Subject: Small robot vacuum cleaner for our stores

Hello,

We sell household goods through supermarkets and want a small, slim, round robot vacuum cleaner of our own. It is for people in flats with smooth hard floors. It should sweep, suck and wipe while it wanders round a room, and turn away from walls and furniture unaided. At this price nobody expects an app or a map.

We plan 300,000 a year at a shelf price near 25 euros, so one robot may cost no more than 9 euros ex works, unpacked.

It has to pass under furniture with 65 mm of clear height and between chair legs 260 mm apart, and weigh no more than 700 g. It should travel at 0.15 m/s or faster, and sweep at least 20 mm beyond its own edge at the front corners. We want 2 mbar of suction, room for 50 g of dust and 1.3 hours on a charge. Please stay at 3.7 V and 3 W, because our transport papers cover only single lithium cells. It must charge from the 5 V lead that we already pack with other goods, which ends in a 3.5 x 1.35 mm barrel plug.

The owner must be able to empty it without tools, opening it with one hand, and to change the battery with nothing but a screwdriver.

These robots get leaned on and kicked. Allow for 100 N pressed down on the cover over the dust, 100 N against the front and 50 N on the switch. With everything that comes off by hand removed, a 12 mm test finger must not reach the fan.

Which processes and suppliers you use is up to you.

Regards,
Purchasing, household appliances

## Design

**What the numbers ask**

3 W for 1.3 hours is 3.9 Wh. One 18650 cell of 1,200 mAh holds 3.7 x 1.2 = 4.4 Wh. A 14500 cell of about 800 mAh holds 3.0 Wh and falls short. The 18650 is 18.4 mm thick, so it lies flat. At 3.7 V I have 0.8 A: 0.3 A for driving and sweeping, 0.5 A for the fan.

With 50 g of dust the robot weighs about 630 g, or 6.2 N. A hand's 100 N is the real load on wheels and axles.

**One motor that drives, sweeps and turns away**

The obvious layout has two driven wheels, each with its own motor and reducer, and bump switches to tell them when to turn. It fits in 260 mm, but the second motor, gearbox, transistor and switches work against 9 euros. I use one 130-size motor and a turret that swivels freely under the nose. An upright shaft runs down its middle and drives a short axle through bevel gears. While the tyres grip, the turret stays near straight. When the robot is blocked, the shaft's torque skids the turret round until the wheels can pull away.

The motor lies flat, where it is 15.1 mm tall, so the first stage is a crown wheel: 10 teeth on 36, then 12 on 45 twice, 50.6 to 1. The 20:17 bevel pair speeds up again. From 7,000 rpm the axle turns at 163 rpm, which on 20 mm tyres is 0.17 m/s. The motor is wound for 8,500 rpm at 3.7 V, so that a low cell still drives it fast enough. While the cell is fuller, the board pulses it down to a mean of about 3.25 V, where it makes 7,000 rpm and takes 0.3 A from the cell.

A pull F at the tyres loads the upright shaft with F x 10 x 20/17 = 11.8F N mm, and this tries to yaw the turret. With a track of 25 mm the half track is 12.5 mm, so both tyres still pull. Below 11.8 mm one would push backwards. If the mass centre is near the middle, the front carries 6.2 x 54/122 = 2.7 N. At a friction of 0.7, scrubbing both tyres round takes at most 2.7 x 0.7 x 12.5 = 24 N mm. The shaft gives about 16 rated and 85 near stall, so the motor may draw more than its rated current while the turret turns. At 85 N mm the last pinion's teeth carry 85/11.25 = 7.6 N, or 28 MPa, and the bevel teeth about 85/5 = 17 N, or 40 MPa. Acetal yields at about 65 MPa, so both stand a short stall.

The tyres' corners sweep a radius of at most 17.6 mm, inside an opening of 37.5 mm diameter. A 19 mm thrust ring passes the front's weight to the gearbox, and four channel-shaped ears pass it to the base.

**Brushes from the same train**

The second gear shaft turns at 519 rpm and comes out through the gearbox cover. A gear with a pulley sits on it and meshes with an identical one, so the two brushes turn in opposite senses. Square rubber belts reduce 7 to 19 mm, to 191 rpm. Gears all the way out would cost more pieces, and a belt slips when hair jams a brush. Each brush sweeps a 52 mm radius and reaches 22.5 mm beyond the bumper.

**Air under 65 mm**

A 50 mm impeller at 11,000 rpm has a tip speed of 29 m/s, and 1.2 x 29² is about 1,000 Pa. I need a fifth of that. Stood on edge, its scroll would be 68 mm tall, over the limit by itself. So it lies flat with its motor hanging under it, and this stack sets the height: base floor to 8.8 mm, motor from 9.8 to 28.2, scroll from 30.5 to 43, seal to 46.5, dust box to 53.1, lid to 56.

The dust box carries its own nozzle down through the base, to 4.5 mm above the floor. A fixed nozzle would need a seal in the dirtiest place. The joint to the fan is on the clean side: a foam ring that the box's tail squeezes from 5 to 3.5 mm. With the box out, six bars across the fan's eye leave gaps that pass no more than a 4 mm circle. Three bars would leave 7 mm, and a fingertip could get 2.7 mm deep and touch the blades.

**Lid, bumper and button**

Four detent hooks, 3.7 mm wide, hold the lid with about 4 N, so it comes off before the empty robot's 5.7 N leave the floor. Hooks of 6.5 mm would hold 7 N, and a robot carried by its lid could fall on someone. The hooks' pull is still to be measured, and so is the foam ring's push on the lid: beyond 2 x 113/94 = 2.4 N it would lift the rear hooks out. Behind its pivot the deck slopes away, so a press on the lid's rear edge lifts the front by about 11.5 mm. The front hooks' 2 N act 110 mm from the pivot, which takes about 8 N at a thumb 28 mm behind it. Deep ribs at the lid's rear stand on the deck and carry a hand. Further forward the dust box does, 0.3 mm under the lid's ribs.

The bumper slides 3 mm on four tongues and works no switch. Its springs push with 1 to 1.8 N, so they take about 1.4 x 3 = 4 mJ. A full robot at 0.17 m/s brings 9 mJ, so the rest lands on the stops. With 100 N on one stop, 17.1 mm above the floor of the base, the two walls behind it see 1,710/124 = 14 MPa, and ABS yields at about 40.

The button's legs land on the board after 1.1 mm, before the switch bottoms.

**Making 300,000**

All rigid plastic pieces are injection moulded. Shells, dust box and blower housing are ABS. The gearbox is PA6, which stands grease, and gears and turret are acetal. Straight-pull moulds are the rule, with slides only where an undercut needs them. The stepped shafts are cold headed instead of turned, since that wastes no steel and is quick. Their shoulders set the place of each piece that is pressed on, and knurls, which aren't drawn, hold it. Tyres are moulded natural rubber. Motors, cell, belts, bristle tufts, plugs and screws are bought.

The board charges the cell, starts the fan before the drive, and stops both when either draws too much for 2 s. Nine wires join the shells in one 110 mm loop, and none crosses a moving joint.

**Putting it together**

Drive and blower are built as units and screwed to the base, and the belts are stretched on. The top shell lies upside down beside the base while the board is plugged in and screwed down. Then six screws from below close the shells, and the same six open them for repair. The cell has its own hatch with one screw. Dust box, lid, brushes and cloth go on last.

**Check against the brief**

- Height: met, 58.4 mm over the button.
- Width: met, 231 mm over body and bumper, 237 mm across the bristles.
- Mass: to be tested. 580 g is what makers state for robots of this size and class.
- Speed: met, 0.17 m/s at 3.7 V and 0.165 m/s at 3.2 V, where the board stops the robot. A motor for 7,000 rpm would miss it at the end of a charge. It would draw 0.94 A stalled, so in running its winding would take 0.3 x 3.7/0.94 = 1.2 V, which leaves 0.17 x 2/2.5 = 0.136 m/s at 3.2 V. The motor for 8,500 rpm gives 0.136 x 8,500/7,000 = 0.165 m/s there, and leaves a tenth for a heavier load.
- Sweeping reach: met, 22.5 mm.
- Turning away from walls: to be tested. The torque is there, but the grip is an estimate.
- Suction of 2 mbar: to be tested, with the bars that cover a third of the fan's eye.
- Dust: to be tested. The box holds about 150 ml under the filter, so 50 g of crumbs fit, but light fluff fills it sooner.
- 3.7 V: met, one cell. 3 W: not shown, as 0.8 x 3.7 = 2.96 W rests on motor currents still to be measured. If they run over, the board must pulse the fan too. A start takes up to 1.3 A, or 4.8 W, for a moment, so I must ask the buyer whether the 3 W covers starts.
- 1.3 hours: not shown. A new cell gives 1.2/0.8 = 1.5 hours on paper, but the board stops at 3.2 V, before it is empty. If a timed run falls short, an 18650 of more capacity fits. Once the cell is down to 1.3/1.5 = 87% of its capacity, the margin is gone.
- Charging lead: met, the socket takes a 3.5 x 1.35 mm plug at 5 V.
- Emptying without tools, battery change: met. Lid and box come off by hand, and one screw holds the hatch.
- Opening with one hand: to be tested, since 5.7 x 54/46 = 7 N at the thumb already tips the robot back onto its tail, before the lid's 8 N. If it won't open like that, the front hooks must be narrowed to give below 6.7 x 28/110 = 1.7 N.
- 100 N on the lid: to be tested. Over one rear wheel it bends the 2 mm pin to about 52.5 x 3.3/0.785 = 220 MPa, which is a lot for soft steel. At the lid's front edge one tyre can take 80 N, and the drive axle sees 80 x 2.3/0.785 = 234 MPa. Before release the pin must become a hardened one, and the axle's steel must be ordered to yield above that.
- 100 N on the bumper: to be tested. The walls behind the stops hold, but the band and the base's floor under those walls are not worked out.
- 50 N on the button: to be tested. The board sees 50 x 42/4 / 14.5 = 36 MPa, and FR4 bears some 300, but the panel that it hangs from is not worked out.
- Test finger: met. At its sharpest its tip is rounded to a radius of 2 mm and widens from there, so the 4 mm gaps stop it within 2 mm, and the blades run 2.7 mm below the tops of the bars.
- 9 euros: not costed. One drive motor, no navigation, belts, headed shafts and a single board serve it.

Some weak spots come with the price, and the buyer has yet to say whether they will do. The brush hubs run 2.2 mm above the floor, so rugs and raised strips stop the robot. It wanders in wide curves and may miss patches. The cloth lies on the floor by its own damp weight, about 0.25 N, and wipes only lightly; if a wiping test fails, it needs a sprung pad. One more I don't accept, since the robot could fall on someone. Nothing senses stairs, so the owner must block them.

That need is missed, and it holds up the release. It takes infrared floor sensors round the base's edge, at which the board stops the drive. The model below doesn't have them yet: their places and leads have to be worked out, and they eat into the 9 euros.

design.py (build123d, millimetres) builds the pieces and their assembly, and ends with product, the parts list, where each made piece names the folder of its shop programs. Its other words: bodies: what moves as one, the first standing still; joins: how the copies of a body hold; joints: a tree, each at 0 in the pose drawn; after: joints that move first; holds_by: the pair that keeps a setting, or hand, or load; flexible: thin and springy; stops: copies that meet at the end of a range; couples: gears, screws, belts and cables; rolls: how it runs on the floor; springs: their two ends; cables: drawn only; order: each copy with the way it comes from, and how far; show: about six seconds of the product at work; comes_out: pulls right out; along: threaded on before the wire is fixed; in_place: wound, tied or threaded where it sits; limbs: a latch, tab or flap that bends as part of its piece; yearly: how many are made in a year; spec: the ratings, loads, sizes and flows of such a product; turn: leaves its place by turning; drives: what moves each axis; tools: tool points with their payload. Part 1 of 3:

FILE: design.py
"""Slim round floor robot that sweeps, sucks and wipes. The front is -x and its left side is -y."""

from math import acos, asin, atan2, copysign, cos, degrees, dist, hypot, pi, radians, sin, sqrt, tan

from build123d import *


# Mouldings
WALL, THIN, RIB = 1.8, 1.5, 1.2  # shells, inner housings and ribs
DRAFT, FINE = 1, 0.5  # degrees, on walls and on ribs and bores
PLAY, LEAD = 0.2, 0.3  # running clearance and lead-in chamfer
SIDES = (-1, 1)

# Body
Z_SKIRT, Z_SHOULDER, Z_RIM, Z_DECK, Z_TOP = 11, 51.5, 55, 51, 56
R_SKIRT, R_SHOULDER, R_RIM, R_LIP = 115.5, 114.5, 112, 107
R_TOP, R_FOOT, R_INNER, R_SEAM = 102, 105, 110, 110.4  # top panel, its bevel, and the wall behind the bumper
Z_UNDER, Z_SEAM = 7, 27
Z_FLOOR, Z_UNDER_DECK, Z_CEILING = Z_UNDER + WALL, Z_DECK - WALL, Z_TOP - WALL
REAR_START, BUMPER_END, BUMPER_X = 11.5, 2, -1.5  # the two edges of the side gaps, and the bumper's centre
APRON_START, Z_APRON = 1.3, 10  # the top shell's wall reaches down through the side gaps
VENTS, VENT_W, VENT_PITCH = 11, 4.2, 3.15  # pitch in degrees
Z_VENT = 30  # lower end of the slots
TOWER_R, TOWER_ANGLES = 101, (34, 90, 146, 214, 270, 326)  # shell screws
TOWER_BORE, Z_TOWER, POST_D = 5.6, 42, 5.2
RIB_ANGLES = (20, 48, 112, 173, 187, 248, 288, 312, 340)

# Screws, bosses and shafts
SCREW, BIG_SCREW, PILOT, BIG_PILOT = 2.3, 2.6, 1.8, 2.05  # thread-forming
BOSS_D, EAR_D, NEST = 4.8, 7.4, 1  # a boss nests so deep in its ear
SHAFT, STEP_D, HUB_D = 2, 3, 4.4  # a shaft, its stout middle that the gears are pressed up to, and a hub
GRIP = 0.02  # interference of a hub on a knurl
PRESS_BORE, RUN_BORE = SHAFT - GRIP, SHAFT + PLAY

# Lid and its catches
LID_X, LID_W, LID_R, LID_GAP = -38.5, 158, 16, 0.7
LID_SKIRT = 1.9
CATCH_Y, CATCH_ANGLE, WINDOW_L, REAR_WINDOW_L = 42, 45, 19, 10
CATCH_W, Z_CATCH, CATCH_RAMP, CATCH_NOSE = 3.7, 39, 30, 4  # ramp in degrees
FUNNEL, KEEPER_GAP, KEEPER_T = 1.2, 0.25, 2.2  # from a hook's face to its window's mouth, to its catch and to the keeper's back
ARM, BARB, NOSE = 1.1, 1, 2.5  # snap hooks
LID_PIVOT_X, LID_TIP, DISH_SLOPE = 72, 6, 6.5  # the lid tips about this line, by degrees, when its rear edge is pressed
LID_RIB_PITCH, LID_PROP = 28, 5

# Button
BUTTON_X, BEZEL_L, BEZEL_W, BEZEL_H = -85, 31, 21.5, 1.6
CAP_L, CAP_W, CAP_H, CAP_GAP = 25, 16.5, 2.4, 0.3
BEZEL_WALL, BEZEL_HOOK_W, BEZEL_BARB, Z_BEZEL_CATCH = 1.1, 5, 0.7, 50.8
SWITCH_W, SWITCH_BODY, SWITCH_H, PLUNGER_D, SWITCH_TRAVEL, Z_DOME = 6, 3.5, 5, 3.5, 1.4, 2  # 6 x 6 x 5 rubber-dome switch that makes at 0.6
STROKE, LEG_X, LEG_W = 1.1, 3.5, 5  # the cap's legs land on the board before the switch bottoms
Z_LUG = -WALL - 2 * PLAY  # the cap rests on the plunger, and its lugs stay clear of the shell

# Bumper guides
TRAVEL, TONGUE_Y, TONGUE_W, NECK_W = 3, 43, 12, 7
FINGER_W, FINGER_NOSE, FINGER_LEAD = 2, 2.5, 1.1
FORK_X, FORK_T, HEAD_T, SPRING_L, SPRING_FREE = -92, 2.2, 3.4, 11, 15
SPRING_D, SPRING_WIRE, SPRING_COILS = 4.6, 0.3, 7
SIDE_TONGUE_X, SIDE_TONGUE_L, SIDE_TONGUE_Y, RELIEF_L = -22, 10, 104.5, 8
Z_TONGUE = Z_SEAM - PLAY - WALL / 2
Z_NOTCH = Z_TONGUE - WALL / 2 - PLAY
HEAD_X = FORK_X + FORK_T + 0.05
SPRING_X = HEAD_X + HEAD_T
SEAT_X, SIDE_PLAY, Z_TROUGH = SPRING_X + SPRING_L + 0.05, 2 * PLAY, Z_NOTCH - 0.1
Z_SPRING = Z_TROUGH - SPRING_D / 2

# Suction slot and scraper
SLOT_X, SLOT_L, SLOT_W, SLOT_R, Z_NOZZLE, Z_COLLAR = -26.5, 50, 6, 2.5, 4.5, 12
SCRAPER_X, SCRAPER_L, SCRAPER_T, SCRAPER_HEAD, SCRAPER_LIP, Z_SCRAPER = -17.5, 56, 1.5, 4, 0.8, 0.4
BAR_X, BAR_W, BAR_L, BAR_SCREW_X, BAR_PITCH, Z_BAR = -13.8, 11.4, 60, -12.5, 24, 13.1
BAR_T = 1.4

# Dust box
BOX_X, BOX_L, BOX_W, BOX_R, BOX_WALL, BOX_GAP = -7.5, 51, 120, 11.5, 1.3, 0.6
TAIL_END, TAIL_W, Z_TAIL, Z_LEDGE, Z_COVER = 77, 55, 46.5, 43.5, 53.1
TUNNEL_END, TUNNEL_W, Z_TUNNEL, Z_THROAT, Z_WELL = -7, 64, 17, 33, Z_SKIRT
SCOOP_D, SCOOP_Y, Z_SCOOP = 24, 66, 35
COVER_HOOK_W, COVER_ARM, COVER_TAB, COVER_LIP, LIP_GAP = 10, 1.4, 5, 3, 0.1
CLOTH_T, GRID_T, GRID_BAR, GRID_CELLS, HOLDER_Y = 0.5, 2.5, 1.4, (3, 7), 42
SPRUE_X, SPRUE_HOLE = 25, 5
Z_BOX, Z_SHELF = Z_COVER - BOX_WALL, Z_TAIL - 0.5

# Blower
FAN_X, EYE_D, DUCT_D, IMPELLER_D, BLADES = 55, 24, 26, 50, 9
BLADE_R, BLADE_SWEEP, BLADE_T, IMPELLER_GAP = 10, 55, 1.3, 0.7
VOLUTE_R, VOLUTE_STEP, TONGUE_ANGLE, OUTLET_X, OUTLET_Y = 33.75, 1.25, 30, 108, (-24, 10)
FAN_POSTS = ((26, 22), (-23.5, 28), (-30, -25), (26, -36.5))
Z_SCROLL, SCROLL_H, SEAL_D, SEAL_BORE, SEAL_T = 30.5, 9.5, 39, 28, 5  # the dust box squeezes the seal to 3.5
FAN_MOTOR_D, FAN_MOTOR_L, FAN_MOTOR_NOSE, FAN_MOTOR_HOLES = 24.4, 18.4, 6.4, 16  # 310-size motor
MOTOR_SINK, MOTOR_SEAT_T, GUARD_BARS = 2.3, 2, 6
Z_SCROLL_FLOOR = Z_SCROLL + THIN
Z_SCROLL_TOP = Z_SCROLL_FLOOR + SCROLL_H + THIN
Z_FAN_MOTOR = Z_SCROLL - MOTOR_SINK

# Gearbox, measured from the turret's axis
MODULE, PRESSURE, BACKLASH = 0.5, 20, 0.1
MOTOR_TEETH, CROWN_TEETH, PINION_TEETH, WHEEL_TEETH = 10, 36, 12, 45
TWIN_TEETH, TWIN_ANGLE = 24, 20
BEVEL_MODULE, TURRET_TEETH, AXLE_TEETH, BEVEL_FACE, BEVEL_BACKLASH = 0.6, 20, 17, 2.6, 0.15
TURRET_X, OPENING_D, Z_TRAY, Z_SPLIT, Z_LOW_CEILING = -68, 37, 22, 31.1, 34.6
CASE_FRONT, CASE_LEFT, CASE_REAR, CASE_CORNERS = -33.5, -24.5, 12.8, (10, 16, 11)
MOTOR_D, MOTOR_FLATS, MOTOR_L, MOTOR_NOSE, MOTOR_TAIL = 20.1, 15.1, 25, 6.15, 10  # 130-size motor
NOSE_L, SHAFT_L, MOTOR_Y, MOTOR_TABS = 1.7, 9.4, 1, 15
FIRST = (-22.5, -13)  # axis of the crown wheel
CASE_SCREWS = ((-6.5, 18.5), (-10, -30))
CASE_MOUNTS, MOUNT_H = ((15, 15.5), (13, -23.5), (-28, -29), (-6, 25)), 6.5
FACE, END_PLAY, Z_BOSS, Z_GEARS = 2.2, 0.3, 24.15, 24.2
FIRST_H, SECOND_H, OUTPUT_H, MOTOR_PINION_GAP = 7.3, 5.6, 6.8, 1
IDLER_PIN_D, IDLER_PIN_L, IDLER_HEAD, IDLER_HEAD_H = 1.8, 11, 3.6, 0.8
UPRIGHT_L, SECOND_SHAFT_L, FIRST_PIN_L, Z_FIRST_PIN = 24, 20, 14, 21
Z_TRAY_FLOOR, Z_COVER_TOP = Z_TRAY + THIN, Z_LOW_CEILING + THIN
Z_TWINS, Z_SECOND_SHAFT, Z_OUTPUT_FOOT = Z_COVER_TOP + 0.5, Z_TRAY + 0.1, Z_TRAY_FLOOR + 0.3
CENTRES = MODULE * (PINION_TEETH + WHEEL_TEETH) / 2
SECOND_ANGLE = atan2(FIRST[1], FIRST[0]) + acos(hypot(*FIRST) / 2 / CENTRES)
SECOND = (CENTRES * cos(SECOND_ANGLE), CENTRES * sin(SECOND_ANGLE))
TWIN_CENTRES = MODULE * TWIN_TEETH
IDLER = (SECOND[0] + TWIN_CENTRES * cos(radians(TWIN_ANGLE)), SECOND[1] + TWIN_CENTRES * sin(radians(TWIN_ANGLE)))

# Turret
TYRE_D, TYRE_W, RIM_D, TRACK, WHEEL_BOSS_L = 20, 4, 11, 25, 4.6
TURRET_W, TURRET_WALL, TURRET_BOSS_X, SPIGOT_D, THRUST_D = 20, 1.3, 12.8, 6, 19
Z_CAP, Z_TURRET_ROOF, Z_THRUST, Z_SOCKET, Z_UPRIGHT = 2.8, 16.75, 18.2, 22.7, 12
CROWN_BACK, CROWN_END, PINION_TOE, PINION_BACK, PINION_END = 6, 6.6, 4.3, 7, 8.5  # from where shaft and axle cross
COLLAR_D, COLLAR_L = 4, 1.2
Z_AXLE, AXLE_L = TYRE_D / 2, TRACK + WHEEL_BOSS_L

# Brushes
BRUSH_X, BRUSH_Y, BRUSH_R, TUFTS, TUFT_ANGLE, TUFT_W = -56, 66.5, 52, 5, 183, 12.5
HUB_R, Z_HUB, Z_HUB_RIM = 15, 2.2, 11
Z_TUFT, TUFT_D, TUFT_DEPTH, TUFT_TILT, TUFT_BOSS_W = 5.3, 2.5, 5.5, 20, 4.4
Z_TUFT_TIP = 1.75
POCKET_D, Z_POCKET, Z_SPINDLE_BOSS, LAND = 36, 16, 36, 3
JOURNALS, KEY_D, KEY_FLATS, KEY_BARB, KEY_SLIT, Z_KEY_CATCH = (5.5, 6.5), 4.6, 3.6, 5.5, 1.7, 5.5
BELT, Z_BELT, SMALL_PULLEY, BIG_PULLEY, FLANGE = 1.2, 40.2, 7, 19, 1  # pulleys at the belt's middle

# Rear wheels
REAR_X, REAR_Y, REAR_D, REAR_W, REAR_AXLE_L = 54, 59, 24, 8, 20
WELL_Y, WELL_L, WELL_W, AXLE_HOOK_W, AXLE_BARB, Z_AXLE_HOOK = 8.8, 5, 6.6, 2.8, 0.45, 18.5

# Cell, charging socket, board and mop
CELL_D, CELL_L, CELL_X, BAY_X, BAY_Y, BAY_L, BAY_W = 18.4, 67, 10, 6.5, 80.5, 77, 21  # 18650 cell with its protection board
Z_BAY, CELL_PLAY, CELL_PAD = 28.3, 0.5, (50, 10, 2)
HATCH_LAP, HATCH_SCREW_X, HATCH_SINK, HATCH_TONGUE_W = 1, 50, 2, 6
RECEPTACLE_X, RECEPTACLE_W, RECEPTACLE_L, RECEPTACLE_HOOK_W = -31, 7.9, 11, 3  # for the cell's JST PH plug
JACK_ANGLE, JACK_R, JACK_W, JACK_L, JACK_HOLE = 78, 112.9, 7, 11, 6.5  # for a 3.5 x 1.35 barrel plug
BOARD_X, BOARD_L, BOARD_W, BOARD_T, Z_BOARD = -80, 34, 54, 1.6, 46
BOARD_HOLES, BOARD_HOLE_D = [(x, s * 21) for x in (-13, 5) for s in SIDES], 2.7
PH_PITCH, PH_L, PH_H, PH_REACH, PH_HOLE, PLUG_OUT = 2, 7.6, 4.8, 6.25, 0.75, 2.5  # JST PH series
HEADERS = {"drive": (21, 2), "cell": (7, 3), "charger": (-7, 2), "fan": (-21, 2)}  # y and ways
WIRE_D, WIRE_ROW, WIRE_LANE = 1.2, 1.4, 2.6  # 26 AWG leads, which lie in combs, five high and two abreast
HARNESS_X, HARNESS_Y, LOOP_X, Z_HARNESS, Z_LOW_HARNESS = -46, 87, 45, 48, 34.3
TOP_COMBS, LAST_COMB_X, BAY_COMBS = (50, 74), -30, (33, -12)
DRIVE_COMB, FAN_COMB = (-67, 66, 20), (24, 45, 11)
MOP_X, MOP_L, MOP_W, MOP_T, MOP_R = 33, 78, 104, 3, 8
PAD_Y, PAD_L, PAD_W, PAD_T, PAD_R, STRAP_L, STRAP_SEAM = 35, 28, 22, 1.5, 1, 72, 8
Z_BOARD_TOP, Z_JACK, Z_RECEPTACLE = Z_BOARD + BOARD_T, Z_SEAM + JACK_W / 2, Z_BAY - RECEPTACLE_L


def polar(radius, angle):
    return (radius * cos(radians(angle)), radius * sin(radians(angle)))


def skirt_inside(z):
    """Radius of the inner face of the rear wall, and of the bumper, at a height."""
    return R_SKIRT - WALL - (z - Z_SKIRT) * (R_SKIRT - R_SHOULDER) / (Z_SHOULDER - Z_SKIRT)


TOWERS = [polar(TOWER_R, a) for a in TOWER_ANGLES]
BRUSHES = [(BRUSH_X, s * BRUSH_Y) for s in SIDES]
REAR_WHEELS = [(REAR_X, s * REAR_Y) for s in SIDES]
JACK_AT, (JACK_X, JACK_Y) = Rot(Z=JACK_ANGLE - 90) * Pos(0, JACK_R), polar(JACK_R + WALL / 2, JACK_ANGLE)
AXLE_WELLS = [(x, y + s * WELL_Y) for x, y in REAR_WHEELS for s in SIDES]
BAR_SCREWS = [(BAR_SCREW_X, k * BAR_PITCH) for k in (-1, 0, 1)]
LID_CATCHES = [(Pos(LID_X - 0.1, s * CATCH_Y) * Rot(Z=180), WINDOW_L) for s in SIDES]
LID_CATCHES += [(Rot(Z=s * CATCH_ANGLE) * Pos(R_FOOT - 0.1, 0), REAR_WINDOW_L) for s in SIDES]
RECEPTACLE_AT = (RECEPTACLE_X + PH_H / 2, BAY_Y)
RIM_OUTSIDE = [(R_LIP, Z_RIM, 0.6), (R_RIM, Z_RIM, 1), (R_SHOULDER, Z_SHOULDER, 1), (R_SKIRT, Z_SKIRT), (R_SKIRT - WALL, Z_SKIRT)]
RIM_INSIDE = [(skirt_inside(Z_DECK), Z_DECK), (R_RIM - 0.1, Z_RIM - WALL, 0.6)]
PANEL_OUTSIDE = [(R_FOOT, Z_DECK), (R_TOP, Z_TOP, 2), (0, Z_TOP)]
PANEL_INSIDE = [(R_FOOT - 1, Z_UNDER_DECK), (R_TOP - 1, Z_CEILING, 0.9), (0, Z_CEILING)]


# Features that many pieces share

def outline(corners):
    """A sketch through corners; a third number rounds that corner."""
    with BuildSketch() as sketch:
        with BuildLine():
            Polyline([c[:2] for c in corners], close=True)
        make_face()
        for corner in (c for c in corners if len(c) == 3):
            fillet(sketch.vertices().sort_by_distance((*corner[:2], 0))[0], corner[2])
    return sketch.sketch


def oblong(length, width, radius=0, x=0, y=0):
    with BuildSketch() as sketch:
        with Locations((x, y)):
            RectangleRounded(length, width, radius) if radius else Rectangle(length, width)
    return sketch.sketch


def oval(length, width):
    """A slot shape with its long side across the robot."""
    with BuildSketch() as sketch:
        SlotOverall(length, width, rotation=90)
    return sketch.sketch


def pad(sketch, z0, z1, draft=DRAFT, mode=Mode.ADD):
    """Extrudes a sketch from z0 to z1. It narrows on the way by its draft, or widens if that is negative."""
    prisms = [Solid.extrude(Pos(Z=z0) * face, (0, 0, z1 - z0)) for face in sketch.faces()]
    if draft:
        neutral = Plane((0, 0, z0), z_dir=(0, 0, copysign(1, z1 - z0)))
        prisms = [p.draft([f for f in p.faces() if abs(f.normal_at().Z) < 0.5], neutral, draft) for p in prisms]
    add(prisms, mode=mode)


def block(x0, x1, y0, y1, z0, z1, draft=FINE, mode=Mode.ADD):
    pad(oblong(abs(x1 - x0), abs(y1 - y0), 0, (x0 + x1) / 2, (y0 + y1) / 2), z0, z1, draft, mode)


def turned(profile, mode=Mode.ADD):
    """Revolves a profile of (radius, z) about the z axis."""
    add(Solid.revolve(Plane.XZ * outline(profile).face(), 360, Axis.Z), mode=mode)


def across(profile, y0, y1, mode=Mode.ADD):
    """Extrudes a profile of (x, z) from y0 to y1."""
    add(Solid.extrude(Pos(Y=y0) * (Plane.XZ * outline(profile).face()), (0, y1 - y0, 0)), mode=mode)


def post(d, tip, root, draft=FINE, lead=0, mode=Mode.ADD):
    """A round post, d across at its tip."""
    foot, way = d / 2 + abs(root - tip) * tan(radians(draft)), copysign(1, root - tip)
    end = [(d / 2 - lead, tip), (d / 2, tip + way * lead)] if lead else [(d / 2, tip)]
    turned([(0, tip), *end, (foot, root), (0, root)], mode)


def hole(d, mouth, end, draft=0, lead=0):
    """A round hole, d across at its mouth."""
    far, way = d / 2 - abs(end - mouth) * tan(radians(draft)), copysign(1, end - mouth)
    start = [(d / 2 + lead, mouth), (d / 2, mouth + way * lead)] if lead else [(d / 2, mouth)]
    turned([(0, mouth), *start, (far, end), (0, end)], Mode.SUBTRACT)


def pilot(mouth, end, d=PILOT):
    hole(d + 0.05, mouth, end, FINE, LEAD)


def hook(width, root, catch, thick=ARM, barb=BARB, ramp=0):
    """A snap arm that hangs from its root, with its face on x = 0 and a barb toward +x. A ramp lets it pull out again."""
    lean, tip = (root - catch) * tan(radians(FINE)), catch - NOSE
    with BuildPart() as arm:
        across([(0, root), (lean, catch + ramp / 3 - 0.03), (barb, catch - 2 * ramp / 3 - 0.03), (barb, catch - 0.8), (lean, tip), (2 * lean - thick, tip), (-thick, root)], -width, width)
        block(-5, 5, -width / 2, width / 2, root, tip, mode=Mode.INTERSECT)
    return arm.part


def comb(tip, root):
    """Three prongs with nibs, which hold two stacks of wires that run along y."""
    way = copysign(1, root - tip)
    with BuildPart() as prongs:
        with GridLocations(WIRE_LANE, 1, 3, 1):
            block(-RIB / 2, RIB / 2, -1.5, 1.5, tip, root, -FINE)
        with GridLocations(WIRE_LANE, 1, 2, 1), PolarLocations((WIRE_LANE - RIB) / 2, 2):
            across([(0.2, tip), (-0.2, tip + way * 0.4), (0.2, tip + way * 0.8)], -1.2, 1.2)
    return prongs.part


def involute(angle):
    return tan(angle) - angle


def half_tooth(teeth, radius, backlash):
    """Half the angle of an involute tooth at a radius."""
    pitch = MODULE * teeth / 2
    base = pitch * cos(radians(PRESSURE))
    return (pi * MODULE - backlash) / 4 / pitch + involute(radians(PRESSURE)) - involute(acos(min(base / radius, 1)))


def spur(teeth):
    """Outline of a spur gear with a tooth on +x."""
    pitch = MODULE * teeth / 2
    root, tip = pitch - 1.25 * MODULE, pitch + MODULE
    start = max(root, pitch * cos(radians(PRESSURE)))
    with BuildSketch() as sketch:
        with BuildLine():
            for k in range(teeth):
                def at(radius, side, tooth=k):
                    return polar(radius, 360 * tooth / teeth + side * degrees(half_tooth(teeth, radius, BACKLASH)))
                for side in SIDES:
                    ThreePointArc(at(start, side), at((start + tip) / 2, side), at(tip, side))
                    if start > root:
                        Line(at(root, side), at(start, side))
                Line(at(tip, -1), at(tip, 1))
                Line(at(root, 1), at(root, -1, k + 1))
        make_face()
    return sketch.sketch


def crown_root(pinion):
    """Distance from a pinion's axis to the root plane of its crown wheel."""
    return MODULE * (pinion / 2 + 1.25)


def crown_span(teeth):
    return (MODULE * teeth / 2 - 0.2, MODULE * teeth / 2 + 0.4 + teeth / 50)


def crown(teeth, pinion, z_root):
    """Face gear teeth that stand on z_root, one of them on +x. At each radius they are the rack of their pinion."""
    axis, base = z_root + crown_root(pinion), MODULE * pinion / 2 * cos(radians(PRESSURE))
    with BuildPart() as tooth:
        for radius in crown_span(teeth):
            rolling, pitch = radius * pinion / teeth, 2 * pi * radius / teeth
            half = pitch / 2 - rolling * half_tooth(pinion, rolling, 0) - BACKLASH / 2
            slope = tan(acos(base / rolling))
            flank = [(min(max(half - (z - axis + rolling) * slope, 0.1), pitch / 2 - 0.12), z) for z in (z_root, z_root + 2.05 * MODULE)]
            with BuildSketch(Plane.YZ.offset(radius)):
                Polygon(*flank, *[(-w, z) for w, z in reversed(flank)], align=None)
        loft(ruled=True)
    with PolarLocations(0, teeth):
        add(tooth.part)


def bevel(teeth, mate, toe, back):
    """A straight bevel gear for shafts at right angles, with a tooth on +x. Its apex is the origin; toe and back are heights above it."""
    cone, reach, size = atan2(teeth, mate), BEVEL_MODULE * hypot(teeth, mate) / 2, BEVEL_MODULE / MODULE
    virtual = teeth / cos(cone)
    pitch = MODULE * virtual / 2
    root, base, tip = pitch - 1.25 * MODULE, pitch * cos(radians(PRESSURE)), pitch + MODULE
    along, outward = Vector(sin(cone), 0, cos(cone)), Vector(cos(cone), 0, -sin(cone))
    with BuildPart() as tooth:
        for distance in (reach - BEVEL_FACE, reach + BEVEL_FACE):
            def at(radius, side, sunk=0, factor=size * distance / reach):
                x, y = polar(radius, side * degrees(half_tooth(virtual, radius, BEVEL_BACKLASH / size)))
                return (factor * (x - pitch - sunk), factor * y)
            with BuildSketch(Plane(along * distance, x_dir=outward, z_dir=along)):
                with BuildLine():
                    for side in SIDES:
                        ThreePointArc(at(base, side), at(pitch, side), at(tip, side))
                    Line(at(tip, -1), at(tip, 1))
                    Polyline(at(base, -1), at(base, -1, 2.5 * MODULE), at(base, 1, 2.5 * MODULE), at(base, 1))
                make_face()
        loft(ruled=True)
    root_slope = tan(cone - atan2(size * (pitch - root), reach))
    with BuildPart() as gear:
        turned([(0, toe), (toe * root_slope, toe), (back * root_slope, back), (0, back)])
        with PolarLocations(0, teeth):
            add(tooth.part)
        post(BEVEL_MODULE * (teeth + 2 * cos(cone)), 0, back, 0, mode=Mode.INTERSECT)
    return gear.part


def groove(pitch_d, z):
    """The belt groove of a pulley, from its lower flange to its upper one."""
    root, rim = (pitch_d - BELT) / 2, pitch_d / 2 + FLANGE
    return [(rim, z - 1), (root, z - 0.7), (root, z + 0.7), (rim, z + 1)]


def stepped(*steps):
    """The profile of a shaft with chamfered ends, from the diameter and the top of each of its steps."""
    corners = [(d / 2, z) for (d, top), bottom in zip(steps, [0] + [top for d, top in steps]) for z in (bottom, top)]
    (first, start), (last, end) = corners[0], corners[-1]
    return [(0, start), (first - 0.2, start), (first, start + 0.2), *corners[1:-1], (last, end - 0.2), (last - 0.2, end), (0, end)]


def steel_pin(d, length):
    with BuildPart() as pin:
        Cylinder(d / 2, length, align=(Align.CENTER, Align.CENTER, Align.MIN))
        chamfer(pin.edges().filter_by(GeomType.CIRCLE), 0.2)
    return pin.part


# Shells

def lid_outline(grow=0):
    return oblong(2 * R_SKIRT, LID_W + 2 * grow, LID_R + grow, LID_X - grow + R_SKIRT)


def box_outline(grow=0):
    return oblong(BOX_L + 2 * grow, BOX_W + 2 * grow, BOX_R + grow, BOX_X)


def tail_outline(grow=0):
    half = TAIL_W / 2 + grow
    return outline([(BOX_X, -half), (TAIL_END + grow, -half, BOX_R + grow), (TAIL_END + grow, half, BOX_R + grow), (BOX_X, half)])


def rear_half(profile, start, end=((2 * R_SKIRT, 0), (2 * R_SKIRT, Z_TOP))):
    """The part of a ring that lies between two faces across the robot, each given as (x, z) from below upward."""
    with BuildPart() as ring:
        turned(profile)
        across([*start, *reversed(end)], -2 * R_SKIRT, 2 * R_SKIRT, Mode.INTERSECT)
    return ring.part


REAR_END = [(REAR_START + 0.3, Z_SKIRT - 1), (REAR_START, Z_SEAM), (REAR_START + 0.4, Z_SHOULDER + 1), (REAR_START + 2, Z_TOP)]


def vent_slots():
    with BuildPart() as slots:
        with PolarLocations(0, VENTS, -VENT_PITCH * (VENTS - 1) / 2, VENT_PITCH * (VENTS - 1), endpoint=True):
            block(R_RIM - 0.3, R_SKIRT + 3, -VENT_W / 2, VENT_W / 2, Z_TOP, Z_VENT, DRAFT)
    return slots.part


def lid_windows():
    """A funnel for each of the lid's hooks: wide at the deck, so that a tilted lid finds it, and close at the catch."""
    back = -ARM - BARB
    with BuildPart() as windows:
        for place, length in LID_CATCHES:
            mouth = place * oblong(FUNNEL - back + 0.3, length, 0, (FUNNEL + back - 0.3) / 2)
            throat = place * oblong(KEEPER_GAP - back, CATCH_W + 2 * SIDE_PLAY, 0, (KEEPER_GAP + back) / 2)
            loft([Pos(Z=Z_CATCH) * throat.face(), Pos(Z=Z_DECK) * mouth.face()], ruled=True)
            pad(mouth, Z_DECK, Z_TOP, -FINE)
    return windows.part


def dish(grow):
    """Under the lid, the deck behind its pivot slopes away, so that the lid's rear edge can be pressed down."""
    top, z_low = Z_DECK if grow else Z_DECK + PLAY, Z_DECK - grow - (R_SKIRT - LID_PIVOT_X) * tan(radians(DISH_SLOPE))
    with BuildPart() as wedge:
        across([(LID_PIVOT_X, top), (LID_PIVOT_X, Z_DECK - grow), (R_SKIRT, z_low), (R_SKIRT, top)], -R_SKIRT, R_SKIRT)
        post(2 * (R_FOOT + 2 * PLAY + grow), z_low, top, mode=Mode.INTERSECT)
    return wedge.part


def shell_room():
    """The hollow of the top shell, less all that hangs in it."""
    with BuildPart() as room:
        turned([(0, Z_UNDER_DECK), *PANEL_INSIDE])
        pad(lid_outline(LID_GAP + WALL), Z_CEILING, Z_UNDER_DECK, mode=Mode.SUBTRACT)
        turned([(0, Z_SEAM), (R_SEAM - WALL, Z_SEAM), (R_INNER - WALL, Z_UNDER_DECK, 0.9), (0, Z_UNDER_DECK)])
        behind = [(R_FOOT, Z_SEAM), (R_RIM, Z_SEAM), (R_RIM, Z_RIM), (R_LIP + 0.5, Z_RIM), (R_LIP + 0.5, Z_UNDER_DECK), (R_FOOT, Z_UNDER_DECK)]
        add(rear_half(behind, [(REAR_START + 1, Z_SEAM), (REAR_START + 1, Z_TOP)]))
        # screw posts
        with Locations(*TOWERS):
            post(POST_D, Z_TOWER, Z_TOP, lead=LEAD, mode=Mode.SUBTRACT)
        with Locations(*[(BOARD_X + x, y) for x, y in BOARD_HOLES]):
            post(BOSS_D, Z_BOARD_TOP, Z_TOP, mode=Mode.SUBTRACT)
        # tubes that back the brush pulleys while a brush is clicked on
        with Locations(*BRUSHES):
            bore, z_back = JOURNALS[1] / 2 - 1, Z_PULLEY_TOP + 2 * PLAY
            turned([(bore, z_back), (bore + 1.1, z_back), (bore + 1.25, Z_TOP), (bore - 0.15, Z_TOP)], Mode.SUBTRACT)
        # keepers for the hooks of lid and bezel
        with Locations(*[place for place, length in LID_CATCHES]):
            block(0, KEEPER_T, -CATCH_W / 2, CATCH_W / 2, Z_UNDER_DECK, Z_CATCH, mode=Mode.SUBTRACT)
        with Locations((BUTTON_X, 0)), PolarLocations(CAP_W / 2 + CAP_GAP + BEZEL_WALL + PLAY, 2):
            block(0.02, RIB, -BEZEL_HOOK_W / 2, BEZEL_HOOK_W / 2, Z_CEILING, Z_BEZEL_CATCH, mode=Mode.SUBTRACT)
        # combs that keep the leads off the belts, and the rib that holds the charging socket down
        with Locations(*[Pos(HARNESS_X, y) for y in TOP_COMBS], Pos(LAST_COMB_X, HARNESS_Y) * Rot(Z=90)):
            add(comb(Z_HARNESS - 3 * WIRE_ROW, Z_CEILING), mode=Mode.SUBTRACT)
        with Locations(JACK_AT):
            block(-RIB / 2, RIB / 2, 1 - JACK_L, 0.5 - JACK_L / 2, Z_SEAM + JACK_W, Z_TOP, -FINE, Mode.SUBTRACT)
    return room.part


def make_top_shell(drilled=True):
    with BuildPart() as shell:
        # top panel and the wall behind the bumper
        turned([(0, Z_SEAM), (R_SEAM, Z_SEAM), (R_INNER, Z_DECK, 0.5), *PANEL_OUTSIDE])
        pad(lid_outline(LID_GAP), Z_TOP, Z_DECK, mode=Mode.SUBTRACT)
        add(shell_room(), mode=Mode.SUBTRACT)
        # rear rim and wall, and the two returns that close the side gaps
        lip = [(R_LIP + WALL, Z_RIM - WALL), (R_LIP + THIN, Z_UNDER_DECK), (R_LIP - 0.4, Z_UNDER_DECK), (R_LIP - 0.4, Z_DECK)]
        add(rear_half(RIM_OUTSIDE + RIM_INSIDE + lip, REAR_END))
        add(rear_half([(R_SEAM - WALL, Z_SEAM), (skirt_inside(Z_SEAM) + 1, Z_SEAM), (R_SHOULDER - 1, Z_SHOULDER), (R_RIM, Z_RIM - 1), (R_LIP + 1, Z_RIM - 1)], REAR_END,
                      [(REAR_START + THIN, Z_SKIRT - 1), (REAR_START + THIN + 1.3, Z_TOP)]))
        apron = [(R_SEAM, Z_SEAM), (R_SEAM - 0.3, Z_APRON), (R_SEAM - WALL + 0.3, Z_APRON), (R_SEAM - WALL, Z_SEAM)]
        add(rear_half(apron, [(APRON_START + 0.3, Z_APRON), (APRON_START, Z_SEAM)], [(REAR_START + 0.7, Z_APRON), (REAR_START + 1, Z_SEAM)]))
        add(vent_slots(), mode=Mode.SUBTRACT)
        add(dish(WALL))
        # well for the dust box, shelf over the blower and two finger scoops
        scoops = [(BOX_X, s * SCOOP_Y) for s in SIDES]
        pad(box_outline(BOX_GAP + WALL), Z_DECK, Z_WELL)
        pad(tail_outline(BOX_GAP + WALL), Z_DECK, Z_SHELF - WALL)
        with Locations(*scoops):
            turned([(0, Z_SCOOP - WALL), (SCOOP_D / 2 + WALL - 0.3, Z_SCOOP - WALL, 5 + WALL), (SCOOP_D / 2 + WALL, Z_DECK), (0, Z_DECK)])
        with Locations(*scoops):
            turned([(0, Z_SCOOP), (SCOOP_D / 2 - 0.3, Z_SCOOP, 5), (SCOOP_D / 2, Z_DECK), (0, Z_DECK)], Mode.SUBTRACT)
        pad(box_outline(BOX_GAP), Z_DECK, Z_WELL, mode=Mode.SUBTRACT)
        pad(tail_outline(BOX_GAP), Z_DECK, Z_SHELF, mode=Mode.SUBTRACT)
        add(dish(0), mode=Mode.SUBTRACT)
        # the hole that the fan's seal stands through
        with Locations((FAN_X, 0)):
            hole(SEAL_D + 2, Z_SHELF, Z_SHELF - WALL, DRAFT)
        # windows for the lid's hooks, and the button's opening
        add(lid_windows(), mode=Mode.SUBTRACT)
        with Locations((BUTTON_X, 0)):
            grow = 2 * (CAP_GAP + BEZEL_WALL + PLAY)
            pad(oval(CAP_L + grow, CAP_W + grow), Z_TOP, Z_CEILING, 0, Mode.SUBTRACT)
        # pilot holes, and the hole for the charging plug
        for x, y in TOWERS:
            with Locations((x, y)):
                pilot(Z_TOWER, Z_UNDER_DECK - 0.8 if x > REAR_START else Z_CEILING + 0.4, BIG_PILOT)
        with Locations(*[(BOARD_X + x, y) for x, y in BOARD_HOLES]):
            pilot(Z_BOARD_TOP, Z_CEILING + 0.4)
        with Locations(Pos(JACK_X, 0, Z_JACK) * Rot(X=-90)):
            hole(JACK_HOLE, R_SKIRT, JACK_Y - 2)
        # the central sprue is drilled out of the shelf
        if drilled:
            with Locations((SPRUE_X, 0)):
                hole(SPRUE_HOLE, Z_SHELF, Z_SHELF - WALL)
    return shell.part


def wheel_arch(grow):
    radius, half, z = REAR_D / 2 + 1.5 + grow, REAR_W / 2 + 0.9 + grow, REAR_D / 2
    with BuildPart() as arch:
        across([(-radius - 0.2, Z_UNDER), (radius + 0.2, Z_UNDER), (radius - 0.2, z + radius, radius - 1), (0.2 - radius, z + radius, radius - 1)], -REAR_D, REAR_D)
        block(-REAR_D, REAR_D, -half, half, Z_UNDER, z + radius + 1, DRAFT, Mode.INTERSECT)
    return arch.part


def hatch_outline(grow=0):
    with BuildSketch() as sketch:
        with Locations((BAY_X, BAY_Y)):
            RectangleRounded(BAY_L + 2 * (HATCH_LAP + grow), BAY_W + 2 * (HATCH_LAP + grow), 1.5 + grow)
        with Locations((HATCH_SCREW_X - EAR_D / 2, BAY_Y)):
            SlotCenterToCenter(EAR_D, EAR_D + 2 * grow)
    return sketch.sketch


def slot_outline(grow=0):
    return oblong(SLOT_W + 2 * grow, SLOT_L + 2 * grow, SLOT_R + grow, SLOT_X)


def base_notches():
    """Ways through the base's walls: for the bumper's tongues, the top shell's aprons, and the hatch's tongue."""
    with BuildPart() as notches:
        for s in SIDES:
            block(-R_SKIRT, FORK_X - 2, s * (TONGUE_Y - TONGUE_W / 2 - SIDE_PLAY), s * (TONGUE_Y + TONGUE_W / 2 + SIDE_PLAY), Z_NOTCH, Z_SEAM, 0)
            block(SIDE_TONGUE_X - 0.5, SIDE_TONGUE_X + SIDE_TONGUE_L + TRAVEL + 0.5, s * SIDE_TONGUE_Y, s * R_SKIRT, Z_NOTCH, Z_SEAM, 0)
            block(APRON_START - PLAY, REAR_START + 1 + PLAY, s * (R_LIP - 0.5), s * R_SKIRT, Z_SEAM, Z_APRON - PLAY, DRAFT)
        with Locations((BAY_X - BAY_L / 2, BAY_Y)):
            block(-5, 3, -HATCH_TONGUE_W / 2 - PLAY, HATCH_TONGUE_W / 2 + PLAY, Z_UNDER + THIN - 0.1, Z_BAY + 2 * WALL, -FINE)
    return notches.part


def make_base():
    z_hatch, z_rear, half = Z_UNDER + THIN, REAR_D / 2, SHAFT / 2 + 0.05
    with BuildPart() as base:
        # dish, with a flange that closes the gap to the rear wall
        turned([(0, Z_UNDER), (R_INNER, Z_UNDER, 1.5), (R_SEAM, Z_SEAM), (R_SEAM - WALL, Z_SEAM), (R_INNER - WALL, Z_FLOOR, 0.8), (0, Z_FLOOR)])
        flange = skirt_inside(Z_SEAM) - PLAY
        add(rear_half([(R_INNER, Z_SEAM - WALL), (flange, Z_SEAM - WALL), (flange, Z_SEAM), (R_INNER, Z_SEAM)], [(REAR_START + 2, Z_UNDER), (REAR_START + 2, Z_TOP)]))
        # ribs; the front ones rise into the top shell and centre it
        for angle in RIB_ANGLES + TOWER_ANGLES:
            with Locations(Rot(Z=angle)):
                block(TOWER_R + 3.7, R_SEAM - 1, -RIB / 2, RIB / 2, Z_SEAM - 0.5, Z_FLOOR, -FINE)
                if 90 < angle < 270 and angle in RIB_ANGLES:
                    block(TOWER_R + 3.7, R_SEAM - WALL - PLAY, -RIB / 2, RIB / 2, Z_SEAM - 0.5, Z_SEAM + 2.4)
        # screw towers
        with Locations(*TOWERS):
            post(TOWER_BORE + 2 * THIN, Z_TOWER + THIN, Z_FLOOR)
            post(TOWER_BORE, Z_TOWER - WALL, Z_UNDER, mode=Mode.SUBTRACT)
            hole(POST_D + PLAY, Z_TOWER + THIN, Z_TOWER, lead=LEAD)
            hole(BIG_SCREW + 0.3, Z_TOWER, Z_TOWER - WALL)
        # turret opening and the gearbox's posts
        with Locations((TURRET_X, 0)):
            post(OPENING_D + 2 * WALL, Z_TRAY, Z_FLOOR, DRAFT)
            with Locations(*CASE_MOUNTS):
                post(BOSS_D, Z_TRAY, Z_FLOOR)
                pilot(Z_TRAY, Z_FLOOR + 0.5)
            hole(OPENING_D + 0.5, Z_UNDER, Z_TRAY, DRAFT, 0.8)
        # brush pockets with two bearing lands each
        low, high = ((d + PLAY) / 2 for d in JOURNALS)
        with Locations(*BRUSHES):
            post(POCKET_D + 2 * WALL - 0.3, Z_POCKET + WALL, Z_FLOOR, DRAFT)
            post(2 * high + 2 * THIN, Z_SPINDLE_BOSS, Z_POCKET + WALL)
            hole(POCKET_D, Z_UNDER, Z_POCKET, DRAFT, 0.6)
            turned([(0, Z_POCKET), (low, Z_POCKET), (low, Z_POCKET + LAND), (high, Z_SPINDLE_BOSS - LAND), (high, Z_SPINDLE_BOSS - LEAD), (high + LEAD, Z_SPINDLE_BOSS), (0, Z_SPINDLE_BOSS)], Mode.SUBTRACT)
        # the collar that the dust box's nozzle passes, scraper slit and the bosses of the scraper bar
        pad(slot_outline(THIN + PLAY + RIB), Z_COLLAR, Z_FLOOR, -FINE)
        pad(slot_outline(THIN + PLAY), Z_UNDER, Z_COLLAR, -2 * DRAFT, Mode.SUBTRACT)
        pad(oblong(SCRAPER_T + PLAY, SCRAPER_L + 2 * PLAY, 0, SCRAPER_X), Z_FLOOR, Z_UNDER, 0, Mode.SUBTRACT)
        with Locations(*BAR_SCREWS):
            post(BOSS_D, Z_BAR, Z_FLOOR)
            pilot(Z_BAR, Z_UNDER + 1)
        # blower posts, cored from both ends
        with Locations((FAN_X, 0)), Locations(*FAN_POSTS):
            post(BOSS_D, Z_SCROLL, Z_FLOOR, DRAFT, LEAD)
            pilot(Z_SCROLL, Z_SCROLL - 9)
            hole(3, Z_UNDER, Z_SCROLL - 9 - THIN, DRAFT)
        # wheel arches, the seats that carry the axles, and a pair of hooks in a well at each axle's end
        with Locations(*REAR_WHEELS):
            add(wheel_arch(WALL))
            pad(oblong(WELL_W + 2 * RIB, 2 * WELL_Y + WELL_L + 2 * RIB), Z_AXLE_HOOK + RIB, Z_FLOOR, -FINE)
            add(wheel_arch(0), mode=Mode.SUBTRACT)
            across([(-half - 0.1, Z_UNDER), (half + 0.1, Z_UNDER), (half, z_rear + SHAFT / 2, 0.9), (-half, z_rear + SHAFT / 2, 0.9)], -WELL_Y, WELL_Y, Mode.SUBTRACT)
        with Locations(*AXLE_WELLS):
            pad(oblong(WELL_W, WELL_L), Z_AXLE_HOOK, Z_UNDER, -FINE, Mode.SUBTRACT)
            pad(oblong(2 * half, AXLE_HOOK_W), Z_AXLE_HOOK, Z_AXLE_HOOK + RIB, 0, Mode.SUBTRACT)
            with PolarLocations(0, 2), Locations((-half, 0)):
                add(hook(AXLE_HOOK_W, Z_AXLE_HOOK, z_rear - 0.7, barb=AXLE_BARB, ramp=0.35))
        # cell bay, with ribs at the cell's sides and ends
        pad(hatch_outline(PLAY + WALL), z_hatch + WALL, Z_FLOOR, 0)
        pad(oblong(BAY_L + 2 * WALL, BAY_W + 2 * WALL, 1 + WALL, BAY_X, BAY_Y), Z_FLOOR, Z_BAY + WALL)
        with Locations((HATCH_SCREW_X, BAY_Y)):
            z_cup = z_hatch + HATCH_SINK
            post(EAR_D + 2 * THIN, z_cup + THIN, Z_FLOOR, 0)
            post(BOSS_D, z_cup + 8.5, z_cup)
            hole(EAR_D, z_hatch, z_cup, DRAFT)
            pilot(z_cup, z_cup + 7.3)
        pad(oblong(BAY_L, BAY_W, 1, BAY_X, BAY_Y), z_hatch, Z_BAY, mode=Mode.SUBTRACT)
        pad(hatch_outline(PLAY), Z_UNDER, z_hatch, 0, Mode.SUBTRACT)
        with Locations((CELL_X, BAY_Y)), GridLocations(CELL_L / 2, CELL_D + PLAY + 2 * THIN, 2, 2):
            block(-RIB / 2, RIB / 2, -THIN + 0.2, THIN - 0.2, z_hatch + WALL, Z_BAY, -FINE)
        with Locations((CELL_X - CELL_L / 2 - CELL_PLAY, BAY_Y)), GridLocations(1, BAY_W - 4, 1, 2):
            block(-RIB, 0, -2.5, 2.5, z_hatch + WALL, Z_BAY, -FINE)
        with Locations((CELL_X + CELL_L / 2 + CELL_PLAY, BAY_Y)), GridLocations(1, CELL_D / 2, 1, 2):
            block(0, 3, -RIB / 2, RIB / 2, z_hatch + WALL, Z_BAY, -FINE)
        # a window for the cell's lead, and two detent hooks that park its receptacle
        with Locations(RECEPTACLE_AT):
            pad(oblong(RECEPTACLE_HOOK_W, RECEPTACLE_W + PLAY), Z_BAY, Z_BAY + WALL, 0, Mode.SUBTRACT)
            with PolarLocations(0, 2, 90), Locations((-(RECEPTACLE_W + PLAY) / 2, 0)):
                add(hook(RECEPTACLE_HOOK_W, Z_BAY, Z_RECEPTACLE - 0.15, barb=AXLE_BARB + 0.1, ramp=0.35))
        # combs for the leads
        with Locations(*[Pos(x, HARNESS_Y) * Rot(Z=90) for x in BAY_COMBS]):
            add(comb(Z_LOW_HARNESS + 3 * WIRE_ROW, Z_BAY + WALL))
        for (x, y, z), root in ((DRIVE_COMB, Z_POCKET + WALL), (FAN_COMB, Z_FLOOR)):
            with Locations((x, y)):
                add(comb(z + WIRE_ROW, root))
        # cradle of the charging socket
        with Locations(JACK_AT * Pos(0, -JACK_L)):
            to_wall, side = R_INNER - WALL / 2 - JACK_R + JACK_L, JACK_W / 2 + PLAY
            block(-RIB / 2, RIB / 2, -1, to_wall, Z_SEAM, Z_FLOOR, -FINE)
            block(-side - 1, side + 1, -RIB - PLAY, -PLAY, Z_SEAM + 2, Z_FLOOR, -FINE)
            for s in SIDES:
                block(s * side, s * (side + RIB), -RIB - PLAY, to_wall, Z_SEAM + 5, Z_FLOOR, -FINE)
        # stop forks for the bumper's tongues, each with a ramp that leads the tongue's head in
        z_fork, trough, back = Z_TONGUE + 3, SPRING_D / 2 + PLAY, FORK_X + FORK_T
        with GridLocations(1, 2 * TONGUE_Y, 1, 2):
            block(FORK_X + 0.03, back - 0.03, -TONGUE_W / 2 - THIN, TONGUE_W / 2 + THIN, z_fork, Z_FLOOR, -FINE)
            block(FORK_X - 1, back + 1, -NECK_W / 2 - SIDE_PLAY, NECK_W / 2 + SIDE_PLAY, Z_NOTCH, z_fork, -DRAFT, Mode.SUBTRACT)
            across([(back - FINGER_LEAD, z_fork), (back + FINGER_LEAD, z_fork), (back + FINGER_LEAD, z_fork - 4)], -TONGUE_W, TONGUE_W, Mode.SUBTRACT)
            # a trough with a bed, a seat and two shoulders holds each spring squeezed until the shells close
            block(SEAT_X, SEAT_X + THIN, -trough - RIB / 2, trough + RIB / 2, Z_TROUGH, Z_FLOOR, -FINE)
            block(SPRING_X + TRAVEL + 0.5, SEAT_X + THIN / 2, -0.5, 0.5, Z_SPRING - SPRING_D / 2 - 0.1, Z_FLOOR, -FINE)
            for s in SIDES:
                block(back - FORK_T / 2, SEAT_X + THIN + 0.5, s * trough, s * (trough + RIB), Z_TROUGH, Z_FLOOR, -FINE)
                block(back - FORK_T / 2, SPRING_X - LEAD, s * (FINGER_W / 2 + 0.5), s * (trough + RIB / 2), Z_TROUGH, Z_FLOOR, -FINE)
        add(base_notches(), mode=Mode.SUBTRACT)
    return base.part


Z_LIP = Z_DECK + 2 * PLAY  # lower edge of the bumper's lip


def bumper_ends():
    """All that lies behind the bumper's bevelled ends."""
    end = BUMPER_END - BUMPER_X
    with BuildPart() as behind:
        across([(end + 0.3, Z_SKIRT), (end - 0.4, Z_SHOULDER + 0.7), (end - 4, Z_RIM), (end - 4, Z_TOP), (2 * R_SKIRT, Z_TOP), (2 * R_SKIRT, Z_SKIRT)], -2 * R_SKIRT, 2 * R_SKIRT)
    return behind.part


def channel_fills():
    with BuildPart() as fills:
        for s in SIDES:
            block(-R_SKIRT, FORK_X + 5, s * (TONGUE_Y - TONGUE_W / 2 - 1), s * (TONGUE_Y + TONGUE_W / 2 + 1), Z_LIP, Z_RIM, 0)
            block(SIDE_TONGUE_X - 1, REAR_START, s * R_TOP, s * R_SKIRT, Z_LIP, Z_RIM, 0)
        turned([(R_LIP + 1, Z_LIP), (R_SHOULDER - 1, Z_LIP), (R_RIM, Z_RIM - 1), (R_LIP + 1, Z_RIM - 1)], Mode.INTERSECT)
    return fills.part


def spring_finger():
    """It hangs under a tongue's head, and its point slips in ahead of the spring."""
    front, z_root, z_nose = HEAD_X + LEAD, Z_TONGUE - WALL / 2, Z_SPRING - SPRING_D / 2
    with BuildPart() as finger:
        across([(front, z_root), (front + 0.05, z_nose), (front + FINGER_LEAD, z_nose - FINGER_NOSE),
                (SPRING_X - FINGER_LEAD, z_nose - FINGER_NOSE), (SPRING_X - 0.05, z_nose), (SPRING_X, z_root)], -FINGER_W, FINGER_W)
        block(FORK_X, SEAT_X, -FINGER_W / 2, FINGER_W / 2, z_root, z_nose - FINGER_NOSE, mode=Mode.INTERSECT)
    return finger.part

def make_bumper():
    z0, z1 = Z_TONGUE - WALL / 2, Z_TONGUE + WALL / 2
    with BuildPart() as bumper:
        # tongues with a stop neck and a tail that covers the spring, and guide tongues near the ends
        with Locations((-BUMPER_X, 0)):
            steps = [(-R_SKIRT, TONGUE_W), (FORK_X - TRAVEL, TONGUE_W), (FORK_X - TRAVEL, NECK_W), (HEAD_X, NECK_W), (HEAD_X, TONGUE_W),
                     (SPRING_X, TONGUE_W), (SPRING_X, NECK_W), (SEAT_X - TRAVEL, NECK_W)]
            for s in SIDES:
                pad(outline([(x, s * TONGUE_Y - w / 2) for x, w in steps] + [(x, s * TONGUE_Y + w / 2) for x, w in reversed(steps)]), z0, z1, 0)
                block(SIDE_TONGUE_X, SIDE_TONGUE_X + SIDE_TONGUE_L, s * SIDE_TONGUE_Y, s * R_SKIRT, z0, z1, 0)
        post(2 * skirt_inside(z1) + WALL, z1, z0, 0, mode=Mode.INTERSECT)
        with Locations(*[(-BUMPER_X, s * TONGUE_Y) for s in SIDES]):
            add(spring_finger())
        # band, top flange and the lip over the top shell's shoulder; the channel is filled over each tongue
        turned([(R_LIP, Z_LIP), *RIM_OUTSIDE, *RIM_INSIDE, (R_LIP + THIN, Z_RIM - WALL), (R_LIP + THIN - 0.1, Z_LIP)])
        add(channel_fills())
        add(bumper_ends(), mode=Mode.SUBTRACT)
        # both ends are relieved inside, so that they slide over the top shell's aprons
        relief = [(R_LIP, Z_SKIRT), (skirt_inside(Z_SKIRT) + 0.2, Z_SKIRT), (skirt_inside(Z_LIP) + 0.2, Z_LIP), (R_LIP, Z_LIP)]
        for s in SIDES:
            with Locations(Rot(Z=s * (90 + DRAFT))):
                across(relief, s * RELIEF_L / 2, -s * RELIEF_L, Mode.SUBTRACT)
    return bumper.part


def lid_room():
    with BuildPart() as room:
        turned([(0, Z_UNDER_DECK), *PANEL_INSIDE])
        pad(lid_outline(-LID_SKIRT), Z_CEILING, Z_UNDER_DECK, -DRAFT, Mode.INTERSECT)
        # ribs, which also keep the dust box in its well
        with Locations((LID_X + 2.5 * LID_RIB_PITCH, 0)), GridLocations(LID_RIB_PITCH, 1, 4, 1):
            block(-0.5, 0.5, -LID_W, LID_W, Z_COVER + 0.3, Z_TOP, 0, Mode.SUBTRACT)
        with GridLocations(1, LID_RIB_PITCH, 1, 5):
            block(LID_X, LID_X + 4 * LID_RIB_PITCH, -0.5, 0.5, Z_COVER + 0.3, Z_TOP, 0, Mode.SUBTRACT)
        # a rib that holds the box's tail down on the fan's seal
        block(FAN_X - 0.5, FAN_X + 0.5, -SEAL_D / 2, SEAL_D / 2, Z_COVER, Z_TOP, 0, Mode.SUBTRACT)
        # deep ribs that stand on the deck beside the dust box, and carry a hand's weight
        for s in SIDES:
            with Locations((BOX_X + BOX_L / 2 + LID_PROP, s * (TAIL_W / 2 + LID_PROP))):
                block(-RIB / 2, R_SKIRT, -RIB / 2, RIB / 2, Z_DECK, Z_TOP, -FINE, Mode.SUBTRACT)
        # a deep rib behind the box's tail, where a thumb tips the lid
        with Locations((TAIL_END + LID_PROP, 0)):
            block(-RIB / 2, RIB / 2, -TAIL_W / 2 - LID_PROP, TAIL_W / 2 + LID_PROP, Z_DECK, Z_TOP, -FINE, Mode.SUBTRACT)
    return room.part


def lid_hook():
    """A detent hook with a pointed tip. Its face lies on x = 0, and its ramp passes just under the keeper's edge."""
    lean, slope, tip = (Z_DECK - Z_CATCH) * tan(radians(FINE)), 1 / tan(radians(CATCH_RAMP)), Z_CATCH - CATCH_NOSE
    z_foot, z_crest = (Z_CATCH - 0.03 - (x - KEEPER_GAP) * slope for x in (lean, BARB))
    side = [(CATCH_W / 2, Z_DECK), (CATCH_W / 2 - lean, z_crest), (CATCH_W / 2 - 1.5, tip)]
    with BuildPart() as arm:
        across([(0, Z_DECK), (lean, z_foot), (BARB, z_crest), (BARB, z_crest - 0.3), (-lean, tip), (3 * lean - ARM, tip), (lean - ARM, z_crest), (-ARM, Z_DECK)], -CATCH_W, CATCH_W)
        with Locations(Rot(Z=90)):
            across(side + [(-y, z) for y, z in reversed(side)], -CATCH_W, CATCH_W, Mode.INTERSECT)
    return arm.part


def make_lid():
    with BuildPart() as lid:
        turned([(0, Z_DECK), *PANEL_OUTSIDE])
        pad(lid_outline(), Z_TOP, Z_DECK, -DRAFT, Mode.INTERSECT)
        add(lid_room(), mode=Mode.SUBTRACT)
        with Locations(*[place for place, length in LID_CATCHES]):
            add(lid_hook())
    return lid.part


def make_bezel():
    bore, skirt = 2 * CAP_GAP, 2 * (CAP_GAP + BEZEL_WALL)
    with BuildPart() as bezel:
        pad(oval(BEZEL_L, BEZEL_W), 0, BEZEL_H, 0)
        fillet(bezel.edges().group_by(Axis.Z)[-1], 1.1)
        # pilot skirt at both ends, and two hooks that hang free from the flange
        pad(oval(CAP_L + skirt, CAP_W + skirt), 0, PLAY - WALL, 0)
        block(-BEZEL_W, BEZEL_W, -BEZEL_HOOK_W / 2 - THIN, BEZEL_HOOK_W / 2 + THIN, 0, -WALL, 0, Mode.SUBTRACT)
        pad(oval(CAP_L + bore, CAP_W + bore), BEZEL_H, -WALL, 0, Mode.SUBTRACT)
        with PolarLocations((CAP_W + skirt) / 2, 2):
            add(hook(BEZEL_HOOK_W, 0, Z_BEZEL_CATCH - PLAY - Z_TOP, BEZEL_WALL, BEZEL_BARB))
    return bezel.part


def make_button():
    z_lug, z_stem = Z_LUG - RIB, Z_BOARD_TOP + SWITCH_H - Z_TOP
    with BuildPart() as button:
        pad(oval(CAP_L, CAP_W), CAP_H, z_lug, -FINE)
        fillet(button.edges().group_by(Axis.Z)[-1], 0.7)
        # two lugs under the shell, and the stem that presses the switch
        pad(oblong(6, CAP_L + 7, 1), z_lug, Z_LUG, 0)
        pad(oval(CAP_L - 2 * RIB, CAP_W - 2 * RIB), CAP_H - THIN, z_lug, -FINE, Mode.SUBTRACT)
        with PolarLocations(0, 2, angular_range=180):
            block(-2, 2, -0.5, 0.5, z_stem, CAP_H - THIN, -FINE)
        # two legs, close beside the switch, that take a foot's force to the board
        with PolarLocations(LEG_X, 2):
            block(0, RIB, -LEG_W / 2, LEG_W / 2, Z_BOARD_TOP + STROKE - Z_TOP, CAP_H - THIN, -FINE)
    return button.part


def make_battery_hatch():
    front = -BAY_L / 2 - HATCH_LAP
    with BuildPart() as hatch:
        with Locations((-BAY_X, -BAY_Y)):
            pad(hatch_outline(), 0, THIN, 0)
        across([(front, THIN - 0.3), (front, 0), (front + 0.6, 0)], -BAY_W, BAY_W, Mode.SUBTRACT)
        block(front - 2.5, front + 2.5, -HATCH_TONGUE_W / 2, HATCH_TONGUE_W / 2, THIN, THIN + RIB, 0)
        with Locations((HATCH_SCREW_X - BAY_X, 0)):
            post(EAR_D - 2 * PLAY, THIN + HATCH_SINK, THIN, 0)
            hole(BOSS_D, 0, HATCH_SINK)
            hole(SCREW + 0.3, 0, THIN + HATCH_SINK)
    return hatch.part


SCRAPER_SECTION = [(s * x, z) for s in SIDES for x, z in
                   [(SCRAPER_LIP / 2, Z_SCRAPER), (SCRAPER_LIP / 2, Z_UNDER - 0.3), (SCRAPER_T / 2, Z_UNDER + 0.3), (SCRAPER_T / 2, Z_FLOOR),
                    (SCRAPER_HEAD / 2, Z_FLOOR), (SCRAPER_HEAD / 2, Z_FLOOR + SCRAPER_T)][::s]]


def make_scraper():
    with BuildPart() as scraper:
        across(SCRAPER_SECTION, -SCRAPER_L / 2, SCRAPER_L / 2)
    return scraper.part


def make_scraper_bar():
    with BuildPart() as bar:
        pad(oblong(BAR_W, BAR_L, 2), 0, BAR_T, 0)
        # the front rib squeezes the scraper's head, and the rear rib stands on the floor
        for x, z, t in ((SCRAPER_X - BAR_X, Z_FLOOR + SCRAPER_T - 0.25, THIN), (BAR_W / 2 - RIB / 2 - 0.1, Z_FLOOR, RIB)):
            block(x - t / 2, x + t / 2, -SCRAPER_L / 2, SCRAPER_L / 2, 0, z - Z_BAR)
        fillet([e for e in bar.edges().filter_by(Axis.Y).filter_by_position(Axis.Z, 0, 0) if abs(e.center().X) < BAR_W / 2 - 1], LEAD)
        with Locations(*[(x - BAR_X, y) for x, y in BAR_SCREWS]):
            hole(SCREW + 0.3, BAR_T, 0)
    return bar.part


# Dust box

def box_room():
    with BuildPart() as room:
        pad(box_outline(-BOX_WALL), Z_BOX, Z_LEDGE)
        pad(box_outline(-2 * BOX_WALL), Z_LEDGE, Z_FLOOR + BOX_WALL)
        fillet(room.edges().group_by(Axis.Z)[0], BOX_WALL / 2)
        pad(tail_outline(-BOX_WALL), Z_BOX, Z_TAIL + BOX_WALL)
        half = TUNNEL_W / 2 + BOX_WALL
        block(-BOX_L, TUNNEL_END + BOX_WALL, -half, half, Z_FLOOR, Z_TUNNEL + BOX_WALL, DRAFT, Mode.SUBTRACT)
        # the throat keeps the dirt from falling back
        half, rear = SLOT_L / 2 + THIN, SLOT_X + SLOT_W / 2 + THIN
        pad(outline([(-BOX_L, -half), (rear, -half, SLOT_R + THIN), (rear, half, SLOT_R + THIN), (-BOX_L, half)]), Z_TUNNEL, Z_THROAT, FINE, Mode.SUBTRACT)
    return room.part


def make_dust_box():
    with BuildPart() as box:
        pad(box_outline(), Z_BOX, Z_LEDGE - BOX_WALL)
        pad(box_outline(-BOX_WALL), Z_LEDGE, Z_FLOOR)
        pad(tail_outline(), Z_BOX, Z_TAIL)
        add(box_room(), mode=Mode.SUBTRACT)
        # tunnel over the scraper bar
        block(-BOX_L, TUNNEL_END, -TUNNEL_W / 2, TUNNEL_W / 2, Z_FLOOR, Z_TUNNEL, DRAFT, Mode.SUBTRACT)
        # the throat runs on through the base as a nozzle, so that the way from the floor has no joint
        pad(slot_outline(THIN), Z_TUNNEL, Z_NOZZLE, FINE)
        for z in (Z_NOZZLE, Z_THROAT):
            pad(slot_outline(), Z_TUNNEL, z, -FINE, Mode.SUBTRACT)
        # the way down to the fan
        with Locations((FAN_X, 0)):
            hole(DUCT_D, Z_TAIL + BOX_WALL, Z_TAIL)
    return box.part


COVER_HOOKS = [Pos(BOX_X, s * (BOX_W / 2 + LIP_GAP)) * Rot(Z=-s * 90) for s in SIDES]
